We need a plug that joins one underground 25 kV cable to the bushing on a pad-mounted transformer or switch. A lineman pushes it on and pulls it off with a hot stick while it carries 200 A. It doesn't have to clear faults, but it must carry 10 kA for ten cycles. Its outside has to be safely at earth, under 5,000 ohms end to end. Plan on 30,000 a year. We're a rubber moulding shop with some bar turning. Our moulds are two halves with pulled cores, and we have nobody for taping or painting by hand.

It follows IEEE 386: 15.2 kV to earth, 40 kV for a minute, 125 kV impulse. The bushing stands straight out of a vertical panel, 49.5 mm tapering to 36.5 over 92 mm, with a 67.5 collar and a latching groove 4 mm from the tip. Those are working figures, as I don't have the standard's drawing. Its fingers take a 12.7 mm contact, with 25 to 51 mm of arc-quenching length ahead of the metal. The cable comes up from below: 70 mm² aluminium, insulation 22.5 to 27 mm, screen up to 29, cut back 175 mm from the terminal's tip. The earth wire is 14 AWG. Stay within 245 mm along the bushing, 260 high, 85 wide and 1.3 kg, because it hangs on the end of a stick next to its neighbours.

The stick's hook needs a 19 mm opening. It has to take 2,224 N of pull for a minute and a 14 N m twist, and latch at 222 to 890 N. Crews must be able to check for voltage without unplugging. Their detectors seat on a 36 mm collar and need 1.0 pF to the conductor, and whatever covers that point should come off with 36 to 218 N. Switching wears the contact, so it must be changeable on site. The only torque tool there is a throw-away 4 mm wire that gives way by 13.6 N m. The cabinets flood now and then.

The designer's answer:

## What the brief turns into

Four cases size the plug:

- **Voltage:** 15.2 kV all the time and 125 kV impulse, inside 85 mm of width.
- **Stick:** 2,224 N of pull and 14 N m of twist, which start in the eye and end in rubber.
- **Current:** 200 A steady and 10 kA for ten cycles, through every joint from cable to bushing.
- **Water:** no air or water may remain where rubber meets bushing or cable.

Positions below are from the point where the plug axis crosses the cable axis.

## Layout and the choices behind it

| Choice | Taken | Rejected, and why |
|---|---|---|
| Shape | Right-angle elbow | Straight plug: a 29 mm cable bent at 8 diameters needs 232 mm in front of the plug, and only 245 is allowed for everything |
| Body | Rubber throughout | Cast epoxy: about 0.7 litre at 1.8 kg/L is 1.26 kg before any metal, and it can't stretch over cables from 22.5 to 27 |
| Earthed skin | Moulded conductive jacket | Conductive paint: handwork on each piece, and a thin film where the stick scrapes |
| Contact | Pin screwed into the cable's lug from the front | Pin and lug in one: it can't pass up the cable bore, and a worn end would scrap the crimp |
| Latch | Rubber ring in the bushing's groove | Separate clip: a second movement with the stick |

The elbow measures 220 x 76 x 239 mm with its cap on.

## Keeping 15.2 kV inside rubber

There are three layers. A semiconducting insert touches the lug and takes line voltage, so the air round the crimp carries no field. Insulation surrounds it, and the earthed jacket surrounds that. Where the insulation is filled in, a 20 mm button of it would leave a gap in the earthed skin, so a conductive cover snaps over the filling stub's flange and lies on the button.

On the leg the insert is 31 mm across and the jacket's bore 53, which leaves 11 mm. Behind the insert there are 10 mm. The thinnest place is 9 mm, at the test electrode. Taken as a coaxial pair, the stress there is 15.2 / (15.5 × ln(24.5/15.5)) = 2.1 kV/mm, and 17.6 at impulse. Edges that face each other across the insulation are rounded.

At the cable entrance the jacket closes in as a stress cone: 16 mm of radius over 64 mm of length, or 14 degrees. A 40 mm radius lets it leave the cable at a tangent, about 159 mm below the plug axis. The screen's edge lies at 175 − 9.5 = 165.5 mm, so conductive rubber covers it by more than 6 mm.

## Sealing and latching

The socket is 1.5 mm smaller in diameter than the bushing all along its cone, and the cable bore is 21 mm for insulation of at least 22.5. The stretched rubber pushes air and water out. The tight length between live and earthed parts is about 70 mm on the bushing and 65 mm on the cable. Near the mouth the insulation grips the bushing's collar over 13 mm, and in front of that it flares to 72 mm as a lead-in.

A ring 1.5 mm high, 4 mm from the socket's end, snaps into the bushing's groove.

## Current path and arc

| Section | Area | At 200 A |
|---|---|---|
| Aluminium barrel, 15.9 outside, 11.5 bore | 94 mm² | 2.1 A/mm² |
| Copper lug beside its thread | 100 mm² | 2.0 A/mm² |
| Probe, 12.7 across | 127 mm² | 1.6 A/mm² |
| Probe beside the wrench hole | 74 mm² | 2.7 A/mm² |

The lug is aluminium where it is crimped to the aluminium conductor and copper where the probe clamps. A friction weld joins the two over the full 15.9 mm.

The kit's 4 mm wire goes through a 4.2 mm cross hole and sets the torque. At 13.6 N m the clamp force is 13.6 / (0.2 × 0.0095) = 7,100 N. The stud's 7.4 mm neck then bears 166 MPa in tension, about 240 with the twist, so the probe is chromium copper. The seat, 55 mm², bears 129 MPa, so the lug is hard-drawn.

Ahead of the copper stands 50 mm of acetal, 12.5 mm across. It fills the bushing's quenching tube, so the arc is squeezed into a narrow gap, and it gives off gas that cools the arc. A glass-epoxy core ties it to the probe. Its tip stays 0.5 mm inside the mouth.

## From the stick into the rubber

Rubber alone would bear 2,224 / (2 × 10 × 11) = 10 MPa beside the hook, about its breaking strength, so a steel ring lines the eye. With the hole's centre at the face of the rubber, the hook would have only 9.5 mm of depth. So the rubber ends at 42.5 mm and the steel bar starts at 61.5, which leaves 61.5 − 42.5 = 19 mm. The bar behind the hook is 6.5 x 7 mm. As a built-in beam over 19 mm it bears 2,224 × 19 / 8 / 49 = 107 MPa, about half the yield of 304. The ring's legs are 9 x 7 mm. With the twist as 500 N on each, 19 mm from the foot, they bear 500 × 19 / 73.5 = 129 MPa. The ring's foot, 46 mm across and pierced, lies in the back of the jacket. With one face carrying everything, the bond sees 2,224 / 1,550 = 1.4 MPa.

## Checking for voltage

An aluminium electrode faces the insert with a 25 mm foot. The mean gap is about 10.4 mm, so at a permittivity of 2.8 the capacitance is 0.00885 × 2.8 × 491 / 10.4 = 1.2 pF. A conductive cap snaps over the 36 mm collar, and its pip earths the electrode until a detector is needed.

## Pieces and processes

At 30,000 a year moulds pay for all the rubber, and bar work suits lug and probe.

| Piece | Material | Process | What it asks of the shape |
|---|---|---|---|
| Shield | Conductive EPDM | Injection round the steel eye | Eye, ears and all axes in the parting plane |
| Cuff | Blue insulating EPDM | Rubber moulding | Plain, even wall |
| Insert | Semiconducting EPDM | Compression moulding | Ring low enough to strip; no gate on the live outside |
| Insulation | Insulating EPDM | Injection between the cured parts | A 12 mm filling bore, upright so its core draws |
| Test point cap | Conductive EPDM | Rubber injection | Shallow groove that strips |
| Stub cover | Conductive EPDM | Rubber injection | Low lip that strips |
| Pulling eye | 304 stainless | Investment casting, primed | Ring and foot in one, filleted |
| Test electrode | Aluminium 1350 | Cold heading | No undercut |
| Lug top | Copper ETP, tinned | Turning, milling | Seat and thread cut in one set-up |
| Lug barrel | Aluminium 1350, tinned | Turning | Welded solid, drilled afterwards |
| Probe | CuCr1Zr, tinned | Turning | Thread relief, drawn skin as contact |
| Follower pin | Pultruded glass-epoxy | Sawing, turning | A waist as key |
| Arc follower | Melamine-filled acetal | Injection over the pin | Wall under 4 mm |

Bar, wire and pultruded rod are bought in stock diameters. The friction weld needs a machine of its own. So do the eye's primer and the bonding agent on the shield's nose: by hand they would be painting on each piece, so a sprayer puts them on.

## Order of assembly

1. Spray the eye with primer and mould the shield round it. Mould insert, cuff, cap and stub cover.
2. Flex the insert in through the head, spray the shield's nose with bonding agent, add the cuff, then the electrode.
3. Inject the insulation through the stub and cure. Snap the cover over the stub's flange. Test each elbow.
4. Weld the lug, turn off the flash, drill and tin it. Mould the follower on its pin and bond the pin into the probe.
5. On site, crimp the lug and push it up the bore. A flat in the insert's pocket lines up its thread and stops it turning.
6. Screw in the probe, which locks the cable in. Fit the cap and tie the earth wire to an ear.

## Check against the brief

| Target | Verdict |
|---|---|
| 245 x 260 x 85 mm | Met: 220 x 239 x 76 |
| 1.3 kg | Met: 1.15 kg |
| 15.2 kV steady, 40 kV and 125 kV | To be tested; 9 mm of rubber at the thinnest |
| 200 A carried | To be tested for heating; 2.7 A/mm² beside the wrench hole, 2.1 in the barrel |
| 200 A switched | To be tested |
| 10 kA, ten cycles | To be tested; the barrel should warm by about 25 K |
| Quenching length 25 to 51 mm | Met: 50 |
| Cable sizes, 175 mm cut-back | Met by size: 21 mm bore, 29.5 mm mouth, edge covered; pushing it onto the largest cable to be tested |
| 14 AWG earth wire | Met: 4 mm holes in two ears |
| 19 mm hook opening | Met by size: 19 mm wide, and 61.5 − 42.5 = 19 mm deep between the rubber and the steel bar; to be tested with the crews' hook |
| 2,224 N pull, 14 N m twist | The steel bar holds the pull by calculation; foot, twist and rubber bond to be tested |
| Latching at 222 to 890 N | To be tested |
| 1.0 pF on a 36 mm collar | 1.2 pF by calculation, to be tested |
| Cap off at 36 to 218 N | To be tested; estimated 50 N greased, 150 N dry |
| Skin under 5,000 ohms | Jacket to be tested; about 700 with a compound of 1 ohm m. Missed on the last 62 mm, where cuff and lip insulate; a conductive cuff would bring earth nearer to the arc, so the buyer must say whether a surface voltage measured as harmless will do there. The button on the filling stub lies under its conductive cover |
| Contact changed with the wire tool | To be tested; the hole takes the wire, but an aged thread may hold tighter than the wire can turn |
| Flooding | To be tested |
| Fit on the bushing | To be checked against the standard's drawing |
| Moulds of two halves with pulled cores | Missed on the shield, whose leg core is loose |
| No taping or painting by hand | Met at the cost of another machine: a sprayer puts primer on the eye and bonding agent on the shield's nose |
| 30,000 a year | To be tested; the shield's mould is the slow one |

Weak spots I accept:

- The bushing sizes are working figures. They must be held against the standard's drawing before the mandrels are cut.
- No spring washer backs up the probe joint, so its clamp force depends on hard copper not settling. A slack joint can burn through the rubber at 200 A, so this one must keep its clamp force through heating cycles and the 10 kA test, or be changed.
- The shield's leg core has to be worked out through the head past a thin wall, which slows that mould. Can the buyer's shop live with that? If not, the shield must be split at the top of its stress cone, which adds a mould and a joint that must conduct.

The model below still has the insulating cuff and the one-piece shield. I won't release it before the probe joint has held and the cuff and the leg core are settled; the sprayer is ordered with the moulds.

design.py (build123d, millimetres) builds the pieces and their assembly, and ends with product, the parts list, where each made piece names the folder of its shop programs. Its other words: bodies: what moves as one, the first standing still; joins: how the copies of a body hold; joints: a tree, each at 0 in the pose drawn; holds_by: the pair that keeps a setting, or hand, or load; stops: copies that meet at the end of a range; order: each copy with the way it comes from, and how far; show: about six seconds of the product at work; stands: false if it is held, hung or bolted down; mounted: what a wall, door or bench holds; comes_out: pulls right out; in_place: wound, tied or threaded where it sits; yearly: how many are made in a year; spec: the ratings, loads, sizes and flows of such a product; tools: tool points with their payload.

FILE: design.py
"""25 kV, 200 A loadbreak elbow. The housing's origin is where the probe axis (x) crosses the cable axis (z)."""
from functools import cache
from math import radians, sin, tan

from build123d import *


# Head, along x
MOUTH, LIP_END, CUFF_END, TAPER_START, HEAD_BACK, PAD_BACK = -144, -133, -82, -47, 34.5, 38
CUFF_D, HEAD_D, BACK_D, PAD_D = 76, 73.5, 60, 50
NOSE, NOSE_D = -103, 72  # the shield runs on under the cuff
ROOM_D, ROOM_BACK_D, ROOM_BACK, LEG_BORE, LEG_BLEND = 69, 56.5, 28, 53, 3  # inside of the shield
# Leg, along z
HEIGHT, LEG_END, CONE_END, SLEEVE_TOP = 190, -103, -162, -166
LEG_D, BEAD_D, BEAD_H, CONE_D, ENTRANCE_D = 57.5, 60.5, 3, 51, 33
THROAT, THROAT_TOP, FLARE, BLEND = -47, -12, 45, 4
EAR_Z, EAR_X, EAR_R, EAR_ANGLE, EAR_HOLE = -143, 26, 5.5, 28, 4
STRESS_CONE_TOP, STRESS_CONE_END, SCREEN_EDGE = -90, -154, -165  # the cone runs out above the edge of the cable's screen
EAR_T, EYE_T, CAP_EYE_T = 6, 11, 10  # across y
# Filling stub
STUB_X, STUB_TILT, STUB_TOP, STUB_D, FLANGE_D, FLANGE_T = -3.5, 20, 42.5, 19, 24, 2
BUTTON_D, BUTTON_T, BUTTON_R = 20, 2.8, 22
STUB_COVER_D, STUB_COVER_T, STUB_COVER_LIP = 28, 2, 1.5  # the lip snaps under the flange
FILL_X, FILL_D = 9, 12  # the bore in the stub stands upright so that its core draws along z
# Pulling eye
EYE_TIP, EYE_W, EYE_CHAMFER = 69.5, 40, (9, 7)
HOOK_X, HOOK_D, TONGUE_X, NOTCH = 52, 19, 42.5, 4  # the hook has 19 mm between tongue and steel bar
STEEL_T, STEEL_R, COVER, LAND = 7, 3, 1.5, 0.5  # steel ring in the eye; the mould closes on a land round its hole
ANCHOR_X, ANCHOR_D, ANCHOR_T, ANCHOR_HOLE, ANCHOR_HOLES = 30, 46, 3, 6, (22, 16)  # its foot under the pad
# Test point and cap, along x
TEST_Z, BOSS_D, BOSS_END = -61, 41, 30
CAP_RIM, CAP_SHOULDER, CAP_TOP, CAP_TIP, CAP_D, CAP_EYE_W = 31.5, 46, 51.5, 76, 43.5, 33
CAP_HOLE_X, CAP_HOLE_D = 59.5, 13
COLLAR_D, COLLAR_BORE, COLLAR_END, RIB_X, RIB_H, RIB_W = 36, 31, 43.5, 38, 0.8, 1.5
OVERTRAVEL, PIP_D = CAP_RIM - BOSS_END, 9  # the cap goes this far past its snap, and a pip on its floor bears on the electrode
CAP_GRIP, PIP_GRIP, LUG_GRIP = 0.6, 0.5, 1  # rubber is drawn unstretched, this far a side into what it grips
ELECTRODE_X, ELECTRODE_END, ELECTRODE_D, FOOT_D, FOOT_T, DIMPLE_D, DIMPLE_L = 24.5, 44, 10, 25, 3.5, 5, 5
ELECTRODE_L = ELECTRODE_END - ELECTRODE_X
# IEEE 386 200 A, 25 kV loadbreak bushing; its sizes are estimates, to be held against the standard
BUSHING_D, BUSHING_TIP_D, BUSHING_L, BUSHING_COLLAR_D = 49.5, 36.5, 92, 67.5
# Its socket, smaller by the squeeze
SQUEEZE, SHOULDER, CUFF_SEAL, RING_AT, RING_R = 1.5, -106, 13, 88, 1.5
SOCKET_D, SOCKET_END_D, CUFF_BORE, SOCKET_END = BUSHING_D - SQUEEZE, BUSHING_TIP_D - SQUEEZE, BUSHING_COLLAR_D - SQUEEZE, SHOULDER + BUSHING_L
# Insert, and the bore for cable insulation of 22.5 to 27
INSERT_FRONT, INSERT_D, INSERT_DOME_D, INSERT_LEG_D, INSERT_END, CABLE_BORE = -36, 44, 34, 31, -94, 21
CUFF_MOUTH_D, CABLE_MOUTH_D, CABLE_LEAD, CAP_MOUTH_D, CHAMFER = 72, 29.5, 10, 38, 0.5  # lead-ins
# Bimetal lug for a 70 mm2 (2/0) conductor
LUG_D, LUG_HEAD_D, LUG_TIP, LUG_TIP_R, LUG_NECK, LUG_TAPER, WELD_Z = 15.875, 19.05, 9.5, 2.5, -14, 2.5, -21
LUG_FACE, FLAT_END = -5, -9.5
BARREL_L, BARREL_BORE, BARREL_DEPTH = 58, 11.5, 51
# IEEE 386 probe of 1/2 inch with a 3/8-16 UNC stud
PROBE_D, PROBE_L, THREAD_D, PITCH, ROOT_D = 12.7, 88.5, 9.525, 25.4 / 16, 7.4
STUD_L, PILOT_L, RELIEF_L, WRENCH_AT, WRENCH_D, PIN_HOLE, PIN_DEPTH = 18, 3, 2.5, 63.5, 4.2, 6.5, 18
FOLLOWER_L, FOLLOWER_D, FOLLOWER_NOSE = 50, 12.5, 5
END_BREAK = (PROBE_D - FOLLOWER_D) / 2  # the copper runs into the follower without a notch
PIN_D, PIN_IN, PIN_OUT, WAIST_AT, WAIST_L, WAIST_D = 6.35, 17.5, 46.5, 32, 6, 5
POINT = tan(radians(20)) / 2  # length of a 140 degree drill's point, in diameters

ALONG_Z = Location()
ALONG_X = Rot(0, 90, 0)
STUB = Pos(STUB_X, 0, 0) * Rot(0, STUB_TILT, 0)
FILL = Pos(FILL_X, 0, 0)
TEST_POINT = Pos(0, 0, TEST_Z) * ALONG_X


def spun(place, *corners):
    """A solid of revolution about the z of place. A corner is (along, diameter), with its radius if it is rounded."""
    with BuildPart() as body:
        with BuildSketch(Plane.XZ) as section:
            Polygon(*[(d / 2, along) for along, d, *_ in corners], align=None)
            for along, d, *radius in corners:
                if radius:
                    fillet(section.vertices().sort_by_distance((d / 2, along, 0))[0], radius[0])
        revolve(axis=Axis.Z)
    return place * body.part


def rod(place, start, end, d):
    return spun(place, (start, 0), (start, d), (end, d), (end, 0))


def blended(head, leg, radius):
    """Head and leg as one, with a fillet where they meet."""
    with BuildPart() as body:
        add(head)
        add(leg)
        fillet(body.edges(Select.NEW), radius)
    return body.part


def leg_with_throat():
    """The leg's front half flares into the underside of the head."""
    with BuildPart() as leg:
        for step in range(5):
            with BuildSketch(Plane.XY.offset(THROAT + (THROAT_TOP - THROAT) * step / 4)):
                with BuildLine():
                    CenterArc((0, 0), LEG_D / 2, -90, 180)
                    EllipticalCenterArc((0, 0), LEG_D / 2 + FLARE * (step / 4) ** 2, LEG_D / 2, start_angle=90, arc_size=180)
                make_face()
        loft()
        extrude(leg.faces().sort_by(Axis.Z)[0], amount=THROAT - LEG_END)
    return leg.part


def eye_outline(inset, root):
    """The faceted outline of the rubber eye, or, set in from it, of the steel ring."""
    with BuildSketch() as outline:
        tip, side, (run, rise) = EYE_TIP - inset, EYE_W / 2 - inset, EYE_CHAMFER
        Polygon((root, -side), (tip - run, -side), (tip, rise - side), (tip, side - rise), (tip - run, side), (root, side), align=None)
    return outline.sketch


def hook_hole(d, root):
    with BuildSketch() as hole:
        with Locations((HOOK_X, 0)):
            Circle(d / 2)
            Rectangle(2 * d, d, align=(Align.MAX, Align.CENTER))
        split(bisect_by=Plane.YZ.offset(root))
        fillet(hole.vertices().group_by(Axis.X)[0], NOTCH / 2)
    return hole.sketch


def rubber_eye():
    with BuildPart() as eye:
        with BuildSketch(Plane.XZ):
            add(eye_outline(0, ANCHOR_X))
        extrude(amount=EYE_T / 2, both=True)
        fillet(eye.edges().filter_by(Plane.XZ), 1)
        with BuildSketch(Plane.XZ):
            add(hook_hole(HOOK_D + 2 * LAND, PAD_BACK))
            with Locations((PAD_BACK, NOTCH - HOOK_D / 2)):
                Rectangle(TONGUE_X - PAD_BACK, HOOK_D, align=Align.MIN, mode=Mode.SUBTRACT)
        extrude(amount=EYE_T, both=True, mode=Mode.SUBTRACT)
    return eye.part


def entrance():
    """The cone below the bead, with the two ears for the drain wire."""
    cone = spun(ALONG_Z, (LEG_END, 0), (LEG_END, CONE_D), (CONE_END, ENTRANCE_D - 0.5, 30), (SLEEVE_TOP, ENTRANCE_D - 0.5), (SLEEVE_TOP - 0.5, ENTRANCE_D),
                (-HEIGHT, ENTRANCE_D, 1), (-HEIGHT, 0))
    reach = EAR_X + EAR_R / sin(radians(EAR_ANGLE))
    with BuildPart() as ears:
        with BuildSketch(Plane.XZ) as outline:
            with Locations((0, EAR_Z)):
                root = reach * tan(radians(EAR_ANGLE))
                Polygon((-reach, 0), (0, -root), (reach, 0), (0, root), align=None)
            fillet([v for v in outline.vertices() if abs(v.X) > EAR_X], EAR_R)
        extrude(amount=EAR_T / 2, both=True)
        fillet(ears.edges().filter_by(Plane.XZ), 1)
        with Locations(Plane.XZ):
            with Locations((-EAR_X, EAR_Z), (EAR_X, EAR_Z)):
                Hole(EAR_HOLE / 2)
    return blended(cone, ears.part, 1.5)


@cache
def shield_outside():
    head = spun(ALONG_X, (NOSE, 0), (NOSE, NOSE_D), (CUFF_END, NOSE_D), (CUFF_END, CUFF_D), (CUFF_END + 9, HEAD_D, 20), (TAPER_START, HEAD_D, 100),
                (HEAD_BACK, BACK_D, 4), (HEAD_BACK, PAD_D), (PAD_BACK, PAD_D, 1), (PAD_BACK, 0))
    rib, flange = COLLAR_D + 2 * RIB_H, STUB_TOP - FLANGE_T
    with BuildPart() as body:
        stub = spun(STUB, (0, 0), (0, STUB_D), (flange, STUB_D), (flange, FLANGE_D, 0.8), (STUB_TOP, FLANGE_D, 0.8), (STUB_TOP, 0))
        boss = spun(TEST_POINT, (0, 0), (0, BOSS_D), (BOSS_END, BOSS_D, 0.4), (BOSS_END, COLLAR_D), (RIB_X, COLLAR_D), (RIB_X + RIB_W / 3, rib, 0.3),
                    (RIB_X + RIB_W, COLLAR_D), (COLLAR_END, COLLAR_D, 1), (COLLAR_END, 0))
        add(blended(blended(blended(head, stub, 2), leg_with_throat(), BLEND), boss, 0.8))
        add(spun(ALONG_Z, (LEG_END, 0), (LEG_END, BEAD_D, 0.8), (LEG_END + BEAD_H - 1, BEAD_D, 1), (LEG_END + BEAD_H + 1, LEG_D - 1), (LEG_END + BEAD_H + 1, 0)))
        add([entrance(), rubber_eye()])
    return body.part


@cache
def shield_room():
    """The stress cone leaves the cable at a tangent, and all edges that face the insert are rounded"""
    head = spun(ALONG_X * Rot(0, 0, 180), (NOSE, 0), (NOSE, ROOM_D), (TAPER_START, ROOM_D), (ROOM_BACK, ROOM_BACK_D, 8), (ROOM_BACK, 0))
    leg = spun(ALONG_Z * Rot(0, 0, 180), (0, 0), (0, LEG_BORE), (STRESS_CONE_TOP, LEG_BORE, 40), (STRESS_CONE_END, CABLE_BORE, 40), (SCREEN_EDGE, CABLE_BORE), (SCREEN_EDGE, 0))
    filler = split(rod(FILL, 0, STUB_TOP + FILL_D, FILL_D), Plane(STUB).offset(STUB_TOP), Keep.BOTTOM, mode=Mode.PRIVATE)
    return blended(blended(head, filler, 2), blended(leg, rod(TEST_POINT, 0, COLLAR_END, COLLAR_BORE), 2), LEG_BLEND)


def make_pulling_eye():
    """The ring lines the hole where the stick's hook bears. Its foot spreads pull and twist over the back of the head, and the rubber keys through it"""
    with BuildPart() as ring:
        with BuildSketch(Plane.XZ) as outline:
            add(eye_outline(COVER, ANCHOR_X + 1))
            fillet(outline.vertices().sort_by(Axis.X)[2:], STEEL_R)
            add(hook_hole(HOOK_D, PAD_BACK + 2 * LAND), mode=Mode.SUBTRACT)
        extrude(amount=STEEL_T / 2, both=True)
    with BuildPart() as eye:
        foot = spun(ALONG_X, (ANCHOR_X, 0), (ANCHOR_X, ANCHOR_D, 1), (ANCHOR_X + ANCHOR_T, ANCHOR_D, 1), (ANCHOR_X + ANCHOR_T, 0))
        add(blended(foot, ring.part, 1.5))
        with Locations(Plane.YZ):
            with GridLocations(*ANCHOR_HOLES, 2, 2):
                Hole(ANCHOR_HOLE / 2)
    return eye.part


def make_shield():
    """Conductive jacket, one moulding from the nose to the cable entrance, so that either ear earths all of it."""
    with BuildPart() as shield:
        add(shield_outside())
        add(shield_room(), mode=Mode.SUBTRACT)
        add(cable_room(), mode=Mode.SUBTRACT)
        add(make_pulling_eye(), mode=Mode.SUBTRACT)
    return shield.part


def cable_room():
    """Cable bore with a mouth wider than the largest cable's screen, and the pocket that grips the lug and lines up its face"""
    pocket = LUG_HEAD_D - 2 * LUG_GRIP
    with BuildPart() as room:
        add(spun(ALONG_Z, (-HEIGHT, 0), (-HEIGHT, CABLE_MOUTH_D), (CABLE_LEAD - HEIGHT, CABLE_BORE + 1.5, 10), (SCREEN_EDGE, CABLE_BORE), (LUG_NECK - 8, CABLE_BORE),
                 (LUG_NECK - 1, pocket), (LUG_TIP + 1.5, pocket, 2), (LUG_TIP + 1.5, 0)))
        with BuildSketch(Plane.XZ):
            Polygon((LUG_FACE, LUG_D), (-LUG_HEAD_D / 2, LUG_D), (-LUG_HEAD_D / 2, FLAT_END), (LUG_FACE, FLAT_END + 2), align=None)
        extrude(amount=LUG_D, both=True, mode=Mode.SUBTRACT)
    return room.part


def socket_room():
    """Cuff bore, bushing cone with its locking ring, and the way for the probe"""
    passage, behind = PROBE_D + 0.5, LUG_FACE + STUD_L + 1
    ring_d = SOCKET_END_D + (SOCKET_D - SOCKET_END_D) * (1 - RING_AT / BUSHING_L)
    with BuildPart() as room:
        add(spun(ALONG_X, (MOUTH, 0), (MOUTH, CUFF_MOUTH_D), (SHOULDER - CUFF_SEAL, CUFF_BORE), (SHOULDER, CUFF_BORE, 2), (SHOULDER, SOCKET_D, 2.5),
                 (SOCKET_END, SOCKET_END_D, 1), (SOCKET_END, passage, 1), (LUG_FACE, passage), (LUG_FACE, THREAD_D), (behind, THREAD_D, 1), (behind, 0)))
        with Locations(Pos(SHOULDER + RING_AT, 0, 0) * ALONG_X):
            Torus(ring_d / 2, RING_R, mode=Mode.SUBTRACT)
    return room.part


def make_cuff():
    """Insulating sleeve over the shield's nose."""
    with BuildPart() as cuff:
        with BuildSketch(Plane.YZ.offset(LIP_END)):
            Circle(CUFF_D / 2)
            Circle(NOSE_D / 2, mode=Mode.SUBTRACT)
        extrude(amount=CUFF_END - LIP_END)
    return cuff.part


@cache
def insert_outside():
    dome = INSERT_DOME_D / 2
    head = spun(ALONG_X, (INSERT_FRONT, 0), (INSERT_FRONT, INSERT_D, 2.5), (SOCKET_END, INSERT_D - 2, 15), (-4, INSERT_DOME_D + 3, 15), (dome + 1, INSERT_DOME_D - 1, 12), (dome + 1, 0))
    leg = spun(ALONG_Z, (INSERT_END, 0), (INSERT_END, INSERT_LEG_D, 4), (0, INSERT_LEG_D), (0, 0))
    return blended(head, leg, 3)


def make_insert():
    """Semiconducting screen at line voltage round lug and probe root"""
    with BuildPart() as insert:
        add(insert_outside())
        add(socket_room(), mode=Mode.SUBTRACT)
        add(cable_room(), mode=Mode.SUBTRACT)
    return insert.part


def make_test_electrode():
    """Its foot faces the insert and gives the 1 pF or more of IEEE 386; a pin in the dimple holds it in the mould"""
    with BuildPart() as electrode:
        add(spun(ALONG_Z, (0, 0), (0, FOOT_D, 1.2), (FOOT_T, FOOT_D, 1.2), (FOOT_T, ELECTRODE_D, 1), (ELECTRODE_L, ELECTRODE_D, 0.3), (ELECTRODE_L, 0)))
        add(rod(ALONG_Z, ELECTRODE_L - DIMPLE_L, ELECTRODE_L, DIMPLE_D), mode=Mode.SUBTRACT)
    return electrode.part


def lip():
    return spun(ALONG_X, (MOUTH, 0), (MOUTH, CUFF_D, 0.5), (LIP_END, CUFF_D), (LIP_END, NOSE_D), (NOSE, NOSE_D), (NOSE, 0))


def button():
    """The insulation closes the filling stub with a low dome."""
    with BuildPart() as dome:
        with BuildSketch(Plane.XZ):
            with Locations((0, STUB_TOP + BUTTON_T - BUTTON_R)):
                Circle(BUTTON_R)
            with Locations((0, STUB_TOP)):
                Rectangle(BUTTON_D / 2, BUTTON_R, align=Align.MIN, mode=Mode.INTERSECT)
        revolve(axis=Axis.Z)
    return STUB * dome.part


def make_insulation():
    """Injected through the stub between insert and shield; it comes out at the mouth as the lip."""
    with BuildPart() as insulation:
        add(shield_room())
        add([lip(), button()])
        add(insert_outside(), mode=Mode.SUBTRACT)
        add(socket_room(), mode=Mode.SUBTRACT)
        add(cable_room(), mode=Mode.SUBTRACT)
        add(TEST_POINT * Pos(0, 0, ELECTRODE_X) * make_test_electrode(), mode=Mode.SUBTRACT)
        add(rod(TEST_POINT, ELECTRODE_END - DIMPLE_L, COLLAR_END, ELECTRODE_D - 2), mode=Mode.SUBTRACT)
    return insulation.part


def make_stub_cover():
    """Conductive: it lies on the insulation's button and is earthed through the stub's flange"""
    flange, top = STUB_TOP - FLANGE_T, STUB_TOP + BUTTON_T + STUB_COVER_T
    rim, lip_bore, lip_end = FLANGE_D - 2 * CAP_GRIP, STUB_D + 2, flange - STUB_COVER_LIP
    with BuildPart() as cover:
        add(spun(STUB, (STUB_TOP, 0), (STUB_TOP, rim), (flange, rim), (flange, lip_bore), (lip_end, lip_bore), (lip_end, STUB_COVER_D, 0.5),
                 (top, STUB_COVER_D, 2), (top, 0)))
        add(button(), mode=Mode.SUBTRACT)
    return cover.part


def cap_room():
    """It grips the collar. Its groove snaps over the rib before rim and floor land"""
    bore, floor, pip = COLLAR_D - 2 * CAP_GRIP, COLLAR_END + OVERTRAVEL, ELECTRODE_END - PIP_GRIP
    return spun(ALONG_X, (CAP_RIM, 0), (CAP_RIM, CAP_MOUTH_D), (CAP_RIM + 2.5, bore), (RIB_X, bore), (RIB_X + RIB_W / 3, bore + 2 * RIB_H, 0.3),
                (RIB_X + RIB_W, bore), (floor, bore, 0.8), (floor, PIP_D + 2), (pip, PIP_D, 0.5), (pip, 0))


def cap_outside():
    with BuildPart() as body:
        with BuildSketch(Plane.XZ):
            SlotCenterPoint((CAP_TOP, 0), (CAP_TIP - CAP_EYE_W / 2, 0), CAP_EYE_W)
            with Locations((CAP_HOLE_X, 0)):
                Circle(CAP_HOLE_D / 2, mode=Mode.SUBTRACT)
        extrude(amount=CAP_EYE_T / 2, both=True)
        fillet(body.edges().filter_by(Plane.XZ), 2.5)
        split(bisect_by=Plane.YZ.offset(CAP_SHOULDER))
        add(spun(ALONG_X, (CAP_RIM, 0), (CAP_RIM, CAP_D, 1), (CAP_SHOULDER, CAP_D, 2), (CAP_TOP, CAP_EYE_W + 1, 1), (CAP_TOP, 0)))
    return body.part


def make_test_point_cap():
    """Conductive: its pip presses on the electrode and earths it through the collar."""
    with BuildPart() as cap:
        add(cap_outside())
        add(cap_room(), mode=Mode.SUBTRACT)
    return cap.part


def make_lug_top():
    """Hard-drawn copper, so that the probe's shoulder doesn't bed in; a milled contact face, tapped 3/8-16 UNC"""
    with BuildPart() as top:
        add(spun(ALONG_Z, (LUG_TIP, 0), (LUG_TIP, LUG_HEAD_D, LUG_TIP_R), (LUG_NECK, LUG_HEAD_D), (LUG_NECK - LUG_TAPER, LUG_D), (WELD_Z, LUG_D), (WELD_Z, 0)))
        with Locations((LUG_FACE, 0, FLAT_END)):
            Box(LUG_D, 2 * LUG_D, 2 * LUG_D, align=(Align.MAX, Align.CENTER, Align.MIN), mode=Mode.SUBTRACT)
        Cylinder(THREAD_D / 2, 2 * LUG_D, rotation=(0, 90, 0), mode=Mode.SUBTRACT)
    return top.part


def make_lug_barrel():
    """Aluminium crimp barrel, welded on solid and drilled afterwards; its mouth is at z = 0"""
    with BuildPart() as barrel:
        add(spun(ALONG_Z, (0, BARREL_BORE + 2 * CHAMFER), (0, LUG_D - 2 * CHAMFER), (CHAMFER, LUG_D), (BARREL_L, LUG_D), (BARREL_L, 0),
                 (BARREL_DEPTH + POINT * BARREL_BORE, 0), (BARREL_DEPTH, BARREL_BORE), (CHAMFER, BARREL_BORE)))
    return barrel.part


def make_probe():
    """Its shoulder is at z = 0. A plain pilot leads the stud into the lug; the 4 mm wire wrench goes through the cross hole"""
    with BuildPart() as probe:
        crest = STUD_L - PILOT_L
        add(spun(ALONG_Z, (STUD_L, 0), (STUD_L, ROOT_D - 2), (STUD_L - 1, ROOT_D), (crest, ROOT_D), (crest - 1, THREAD_D), (RELIEF_L, THREAD_D),
                 (RELIEF_L, ROOT_D), (0, ROOT_D), (0, PROBE_D), (END_BREAK - PROBE_L, PROBE_D), (-PROBE_L, FOLLOWER_D), (-PROBE_L, PIN_HOLE),
                 (PIN_DEPTH - PROBE_L, PIN_HOLE), (PIN_DEPTH + POINT * PIN_HOLE - PROBE_L, 0)))
        with Locations((0, 0, -WRENCH_AT)):
            Cylinder(WRENCH_D / 2, 2 * PROBE_D, rotation=(90, 0, 0), mode=Mode.SUBTRACT)
    return probe.part


def make_follower_pin():
    """Glass-epoxy core; the follower shrinks into its waist. z = 0 is the probe's end"""
    with BuildPart() as pin:
        Cylinder(PIN_D / 2, PIN_IN, align=(Align.CENTER, Align.CENTER, Align.MAX))
        add(spun(ALONG_Z, (0, 0), (0, PIN_D), (WAIST_AT, PIN_D), (WAIST_AT, WAIST_D), (WAIST_AT + WAIST_L, WAIST_D), (WAIST_AT + WAIST_L, PIN_D),
                 (PIN_OUT - CHAMFER, PIN_D), (PIN_OUT, PIN_D - 2 * CHAMFER), (PIN_OUT, 0)))
    return pin.part


def follower_outside():
    return spun(ALONG_Z, (0, 0), (0, FOLLOWER_D), (FOLLOWER_L - FOLLOWER_NOSE, FOLLOWER_D, 4), (FOLLOWER_L, FOLLOWER_D - 4, 1.5), (FOLLOWER_L, 0))


def make_arc_follower():
    """Gives off the gas that puts out the arc. It ends inside the cuff"""
    with BuildPart() as follower:
        add(follower_outside())
        add(make_follower_pin(), mode=Mode.SUBTRACT)
    return follower.part


if __name__ == "__main__":
    housing = Pos(0, 0, HEIGHT)
    probe_end = housing * Pos(LUG_FACE - PROBE_L, 0, 0) * Rot(0, -90, 0)
    assembly = Compound(children=[
        housing * make_shield(),  # Shield-1
        housing * make_pulling_eye(),  # Pulling eye-1
        housing * make_cuff(),  # Cuff-1
        housing * make_insert(),  # Insert-1
        housing * make_insulation(),  # Insulation-1
        housing * make_stub_cover(),  # Stub cover-1
        housing * TEST_POINT * Pos(0, 0, ELECTRODE_X) * make_test_electrode(),  # Test electrode-1
        housing * Pos(0, 0, TEST_Z) * make_test_point_cap(),  # Test point cap-1
        housing * make_lug_top(),  # Lug top-1
        housing * Pos(0, 0, WELD_Z - BARREL_L) * make_lug_barrel(),  # Lug barrel-1
        housing * Pos(LUG_FACE, 0, 0) * ALONG_X * make_probe(),  # Probe-1
        probe_end * make_follower_pin(),  # Follower pin-1
        probe_end * make_arc_follower(),  # Arc follower-1
    ])

BLACK, CAP_PULL, PROBE_TURNS, TWIST_ARM = "#23262f rubber", 35, 10, 14
product = {
    "name": "25 kV 200 A loadbreak elbow connector",
    "yearly": 30000,
    "pieces": {
        # Shield, insert, cap and stub cover are carbon-filled conductive EPDM, insulation and cuff clay-filled EPDM
        "Shield": {"folder": "shield", "material": "rubber EPDM", "finish": BLACK},
        "Pulling eye": {"folder": "pulling_eye", "material": "stainless steel 304", "finish": "black paint"},  # the primer for the rubber's bond
        "Cuff": {"folder": "cuff", "material": "rubber EPDM", "finish": "#2b6fa0 rubber"},
        "Insert": {"folder": "insert", "material": "rubber EPDM", "finish": BLACK},
        "Insulation": {"folder": "insulation", "material": "rubber EPDM", "finish": "#747a96 rubber"},
        "Stub cover": {"folder": "stub_cover", "material": "rubber EPDM", "finish": BLACK},
        "Test electrode": {"folder": "test_electrode", "material": "aluminium 1350", "finish": "aluminium"},
        "Test point cap": {"folder": "test_point_cap", "material": "rubber EPDM", "finish": BLACK},
        "Lug top": {"folder": "lug_top", "material": "copper ETP", "finish": "tin",
                    "threads": [{"male": False, "d": THREAD_D, "pitch": PITCH, "from": [LUG_FACE, 0, 0], "to": [LUG_HEAD_D / 2, 0, 0]}]},
        "Lug barrel": {"folder": "lug_barrel", "material": "aluminium 1350", "finish": "tin"},
        "Probe": {"folder": "probe", "material": "copper CuCr1Zr", "finish": "tin",  # hard: the stud's neck bears 240 MPa at full torque
                  "threads": [{"male": True, "d": THREAD_D, "pitch": PITCH, "from": [0, 0, RELIEF_L], "to": [0, 0, STUD_L - PILOT_L - 1]}]},
        "Follower pin": {"folder": "follower_pin", "material": "pultruded GRP", "finish": "#c9cfa8 plastic"},
        "Arc follower": {"folder": "arc_follower", "material": "acetal (POM)", "finish": "white plastic"},  # melamine-filled acetal
    },
    "bodies": {"housing": ["Shield-1"], "probe": ["Probe-1", "Follower pin-1", "Arc follower-1"], "cap": ["Test point cap-1"]},
    "joins": [
        ["Shield-1", "Pulling eye-1", "overmould"],
        *[["Insulation-1", part, "overmould"] for part in ("Shield-1", "Cuff-1", "Insert-1", "Test electrode-1")],
        ["Lug top-1", "Lug barrel-1", "weld"],  # rotary friction weld, which needs a machine of its own
        ["Cuff-1", "Shield-1", "glue"],  # bonding agent on the nose, which cures with the insulation
        ["Stub cover-1", "Shield-1", "press"],  # snapped over the stub's flange
        ["Lug top-1", "Insert-1", "press"],  # brings the insert to line voltage; the probe locks the lug in
        ["Arc follower-1", "Follower pin-1", "overmould"],
        ["Follower pin-1", "Probe-1", "glue"],  # epoxy
    ],
    # The elbow's own stroke on and off its bushing is no joint here, since the bushing belongs to the equipment
    "joints": [
        {"name": "probe", "type": "screw", "on": "housing", "moves": "probe", "at": [0, 0, HEIGHT], "axis": [-1, 0, 0], "pitch": PITCH,
         "range": [0, PROBE_TURNS * 360], "comes_out": True},
        {"name": "cap", "type": "turn-slide", "on": "housing", "moves": "cap", "at": [0, 0, HEIGHT + TEST_Z], "axis": [1, 0, 0],
         "range": [-OVERTRAVEL, CAP_PULL], "comes_out": True, "holds_by": ["Test point cap-1", "Shield-1"]},
    ],
    "stops": [{"joint": "probe", "at": 0, "between": ["Probe-1", "Lug top-1"]}, {"joint": "cap.slide", "at": -OVERTRAVEL, "between": ["Test point cap-1", "Shield-1"]}],
    "order": [
        {"put": ["Pulling eye-1"]},
        {"put": ["Shield-1"], "from": [-1, 0, 0], "travel": 50},
        {"put": ["Insert-1"], "from": [-1, 0, 0], "travel": 130},  # flexed in through the head, then held by the mould's mandrels
        {"put": ["Cuff-1"], "from": [-1, 0, 0], "travel": 45},
        {"put": ["Test electrode-1"], "from": [1, 0, 0], "travel": 30},  # held by a pin of the mould until the cure
        {"put": ["Insulation-1"], "in_place": "poured"},
        {"put": ["Stub cover-1"], "from": [sin(radians(STUB_TILT)), 0, sin(radians(90 - STUB_TILT))], "travel": 20},
        {"group": "lug", "steps": [{"put": ["Lug top-1"]}, {"put": ["Lug barrel-1"], "from": [0, 0, -1], "travel": 10}]},
        {"put": ["@lug"], "from": [0, 0, -1], "travel": HEIGHT + 15},  # on site, crimped on the cable, which is not drawn
        {"group": "probe", "steps": [{"put": ["Follower pin-1"]},
                                     {"put": ["Arc follower-1"], "from": [-1, 0, 0], "travel": FOLLOWER_L},  # moulded over the pin
                                     {"put": ["Probe-1"], "from": [1, 0, 0], "travel": 25}]},
        {"put": ["@probe"], "from": [-1, 0, 0], "travel": 160},  # on site; the last turns are screwed, with the wire wrench
        {"put": ["Test point cap-1"], "from": [1, 0, 0], "travel": CAP_PULL},
    ],
    "show": [{"move": {"cap.slide": CAP_PULL}, "seconds": 1.2}, {"move": {"cap.slide": 0}, "seconds": 1.2},
             {"move": {"probe": PROBE_TURNS * 360}, "seconds": 1.8}, {"move": {"probe": 0}, "seconds": 1.8}],
    "stands": False,
    "mounted": ["Insulation-1"],  # it hangs on the bushing by its socket
    "spec": {
        # Ratings of the 25 kV class, volts to earth; the shield is earthed on site by a drain wire in either ear
        "volts": 15200, "amps": 200, "hz": 60, "ka": 10, "bil_kv": 125, "watts_lost": 2.5, "cooling": "natural air", "grams": 1155,
        "mates": [["Insulation-1", "IEEE 386 25 kV 200 A loadbreak interface", [SHOULDER, 0, HEIGHT], [-1, 0, 0]],
                  ["Probe-1", "IEEE 386 loadbreak contact 12.7"], ["Lug barrel-1", "conductor 70 mm2"], ["Shield-1", "cable insulation 22.5 to 27"]],
        "swap": {"pull": [1, 0, 0], "grip": "Pulling eye-1", "release": "pull", "live": True, "tools": True},  # a twist and a pull with a hot stick
        "loads": [{"on": "Pulling eye-1", "newtons": 2224, "way": [1, 0, 0], "at": [HOOK_X + HOOK_D / 2, 0, HEIGHT]},
                  {"on": "Pulling eye-1", "newtons": 890, "way": [-1, 0, 0], "at": [EYE_TIP - COVER, 0, HEIGHT]},
                  *[{"on": "Pulling eye-1", "newtons": 500, "way": [0, side, 0], "at": [HOOK_X, 0, HEIGHT + side * TWIST_ARM]} for side in (1, -1)],  # the stick's twist, 14 N m
                  {"joint": "probe", "newton_metres": 13.6}],
    },
}
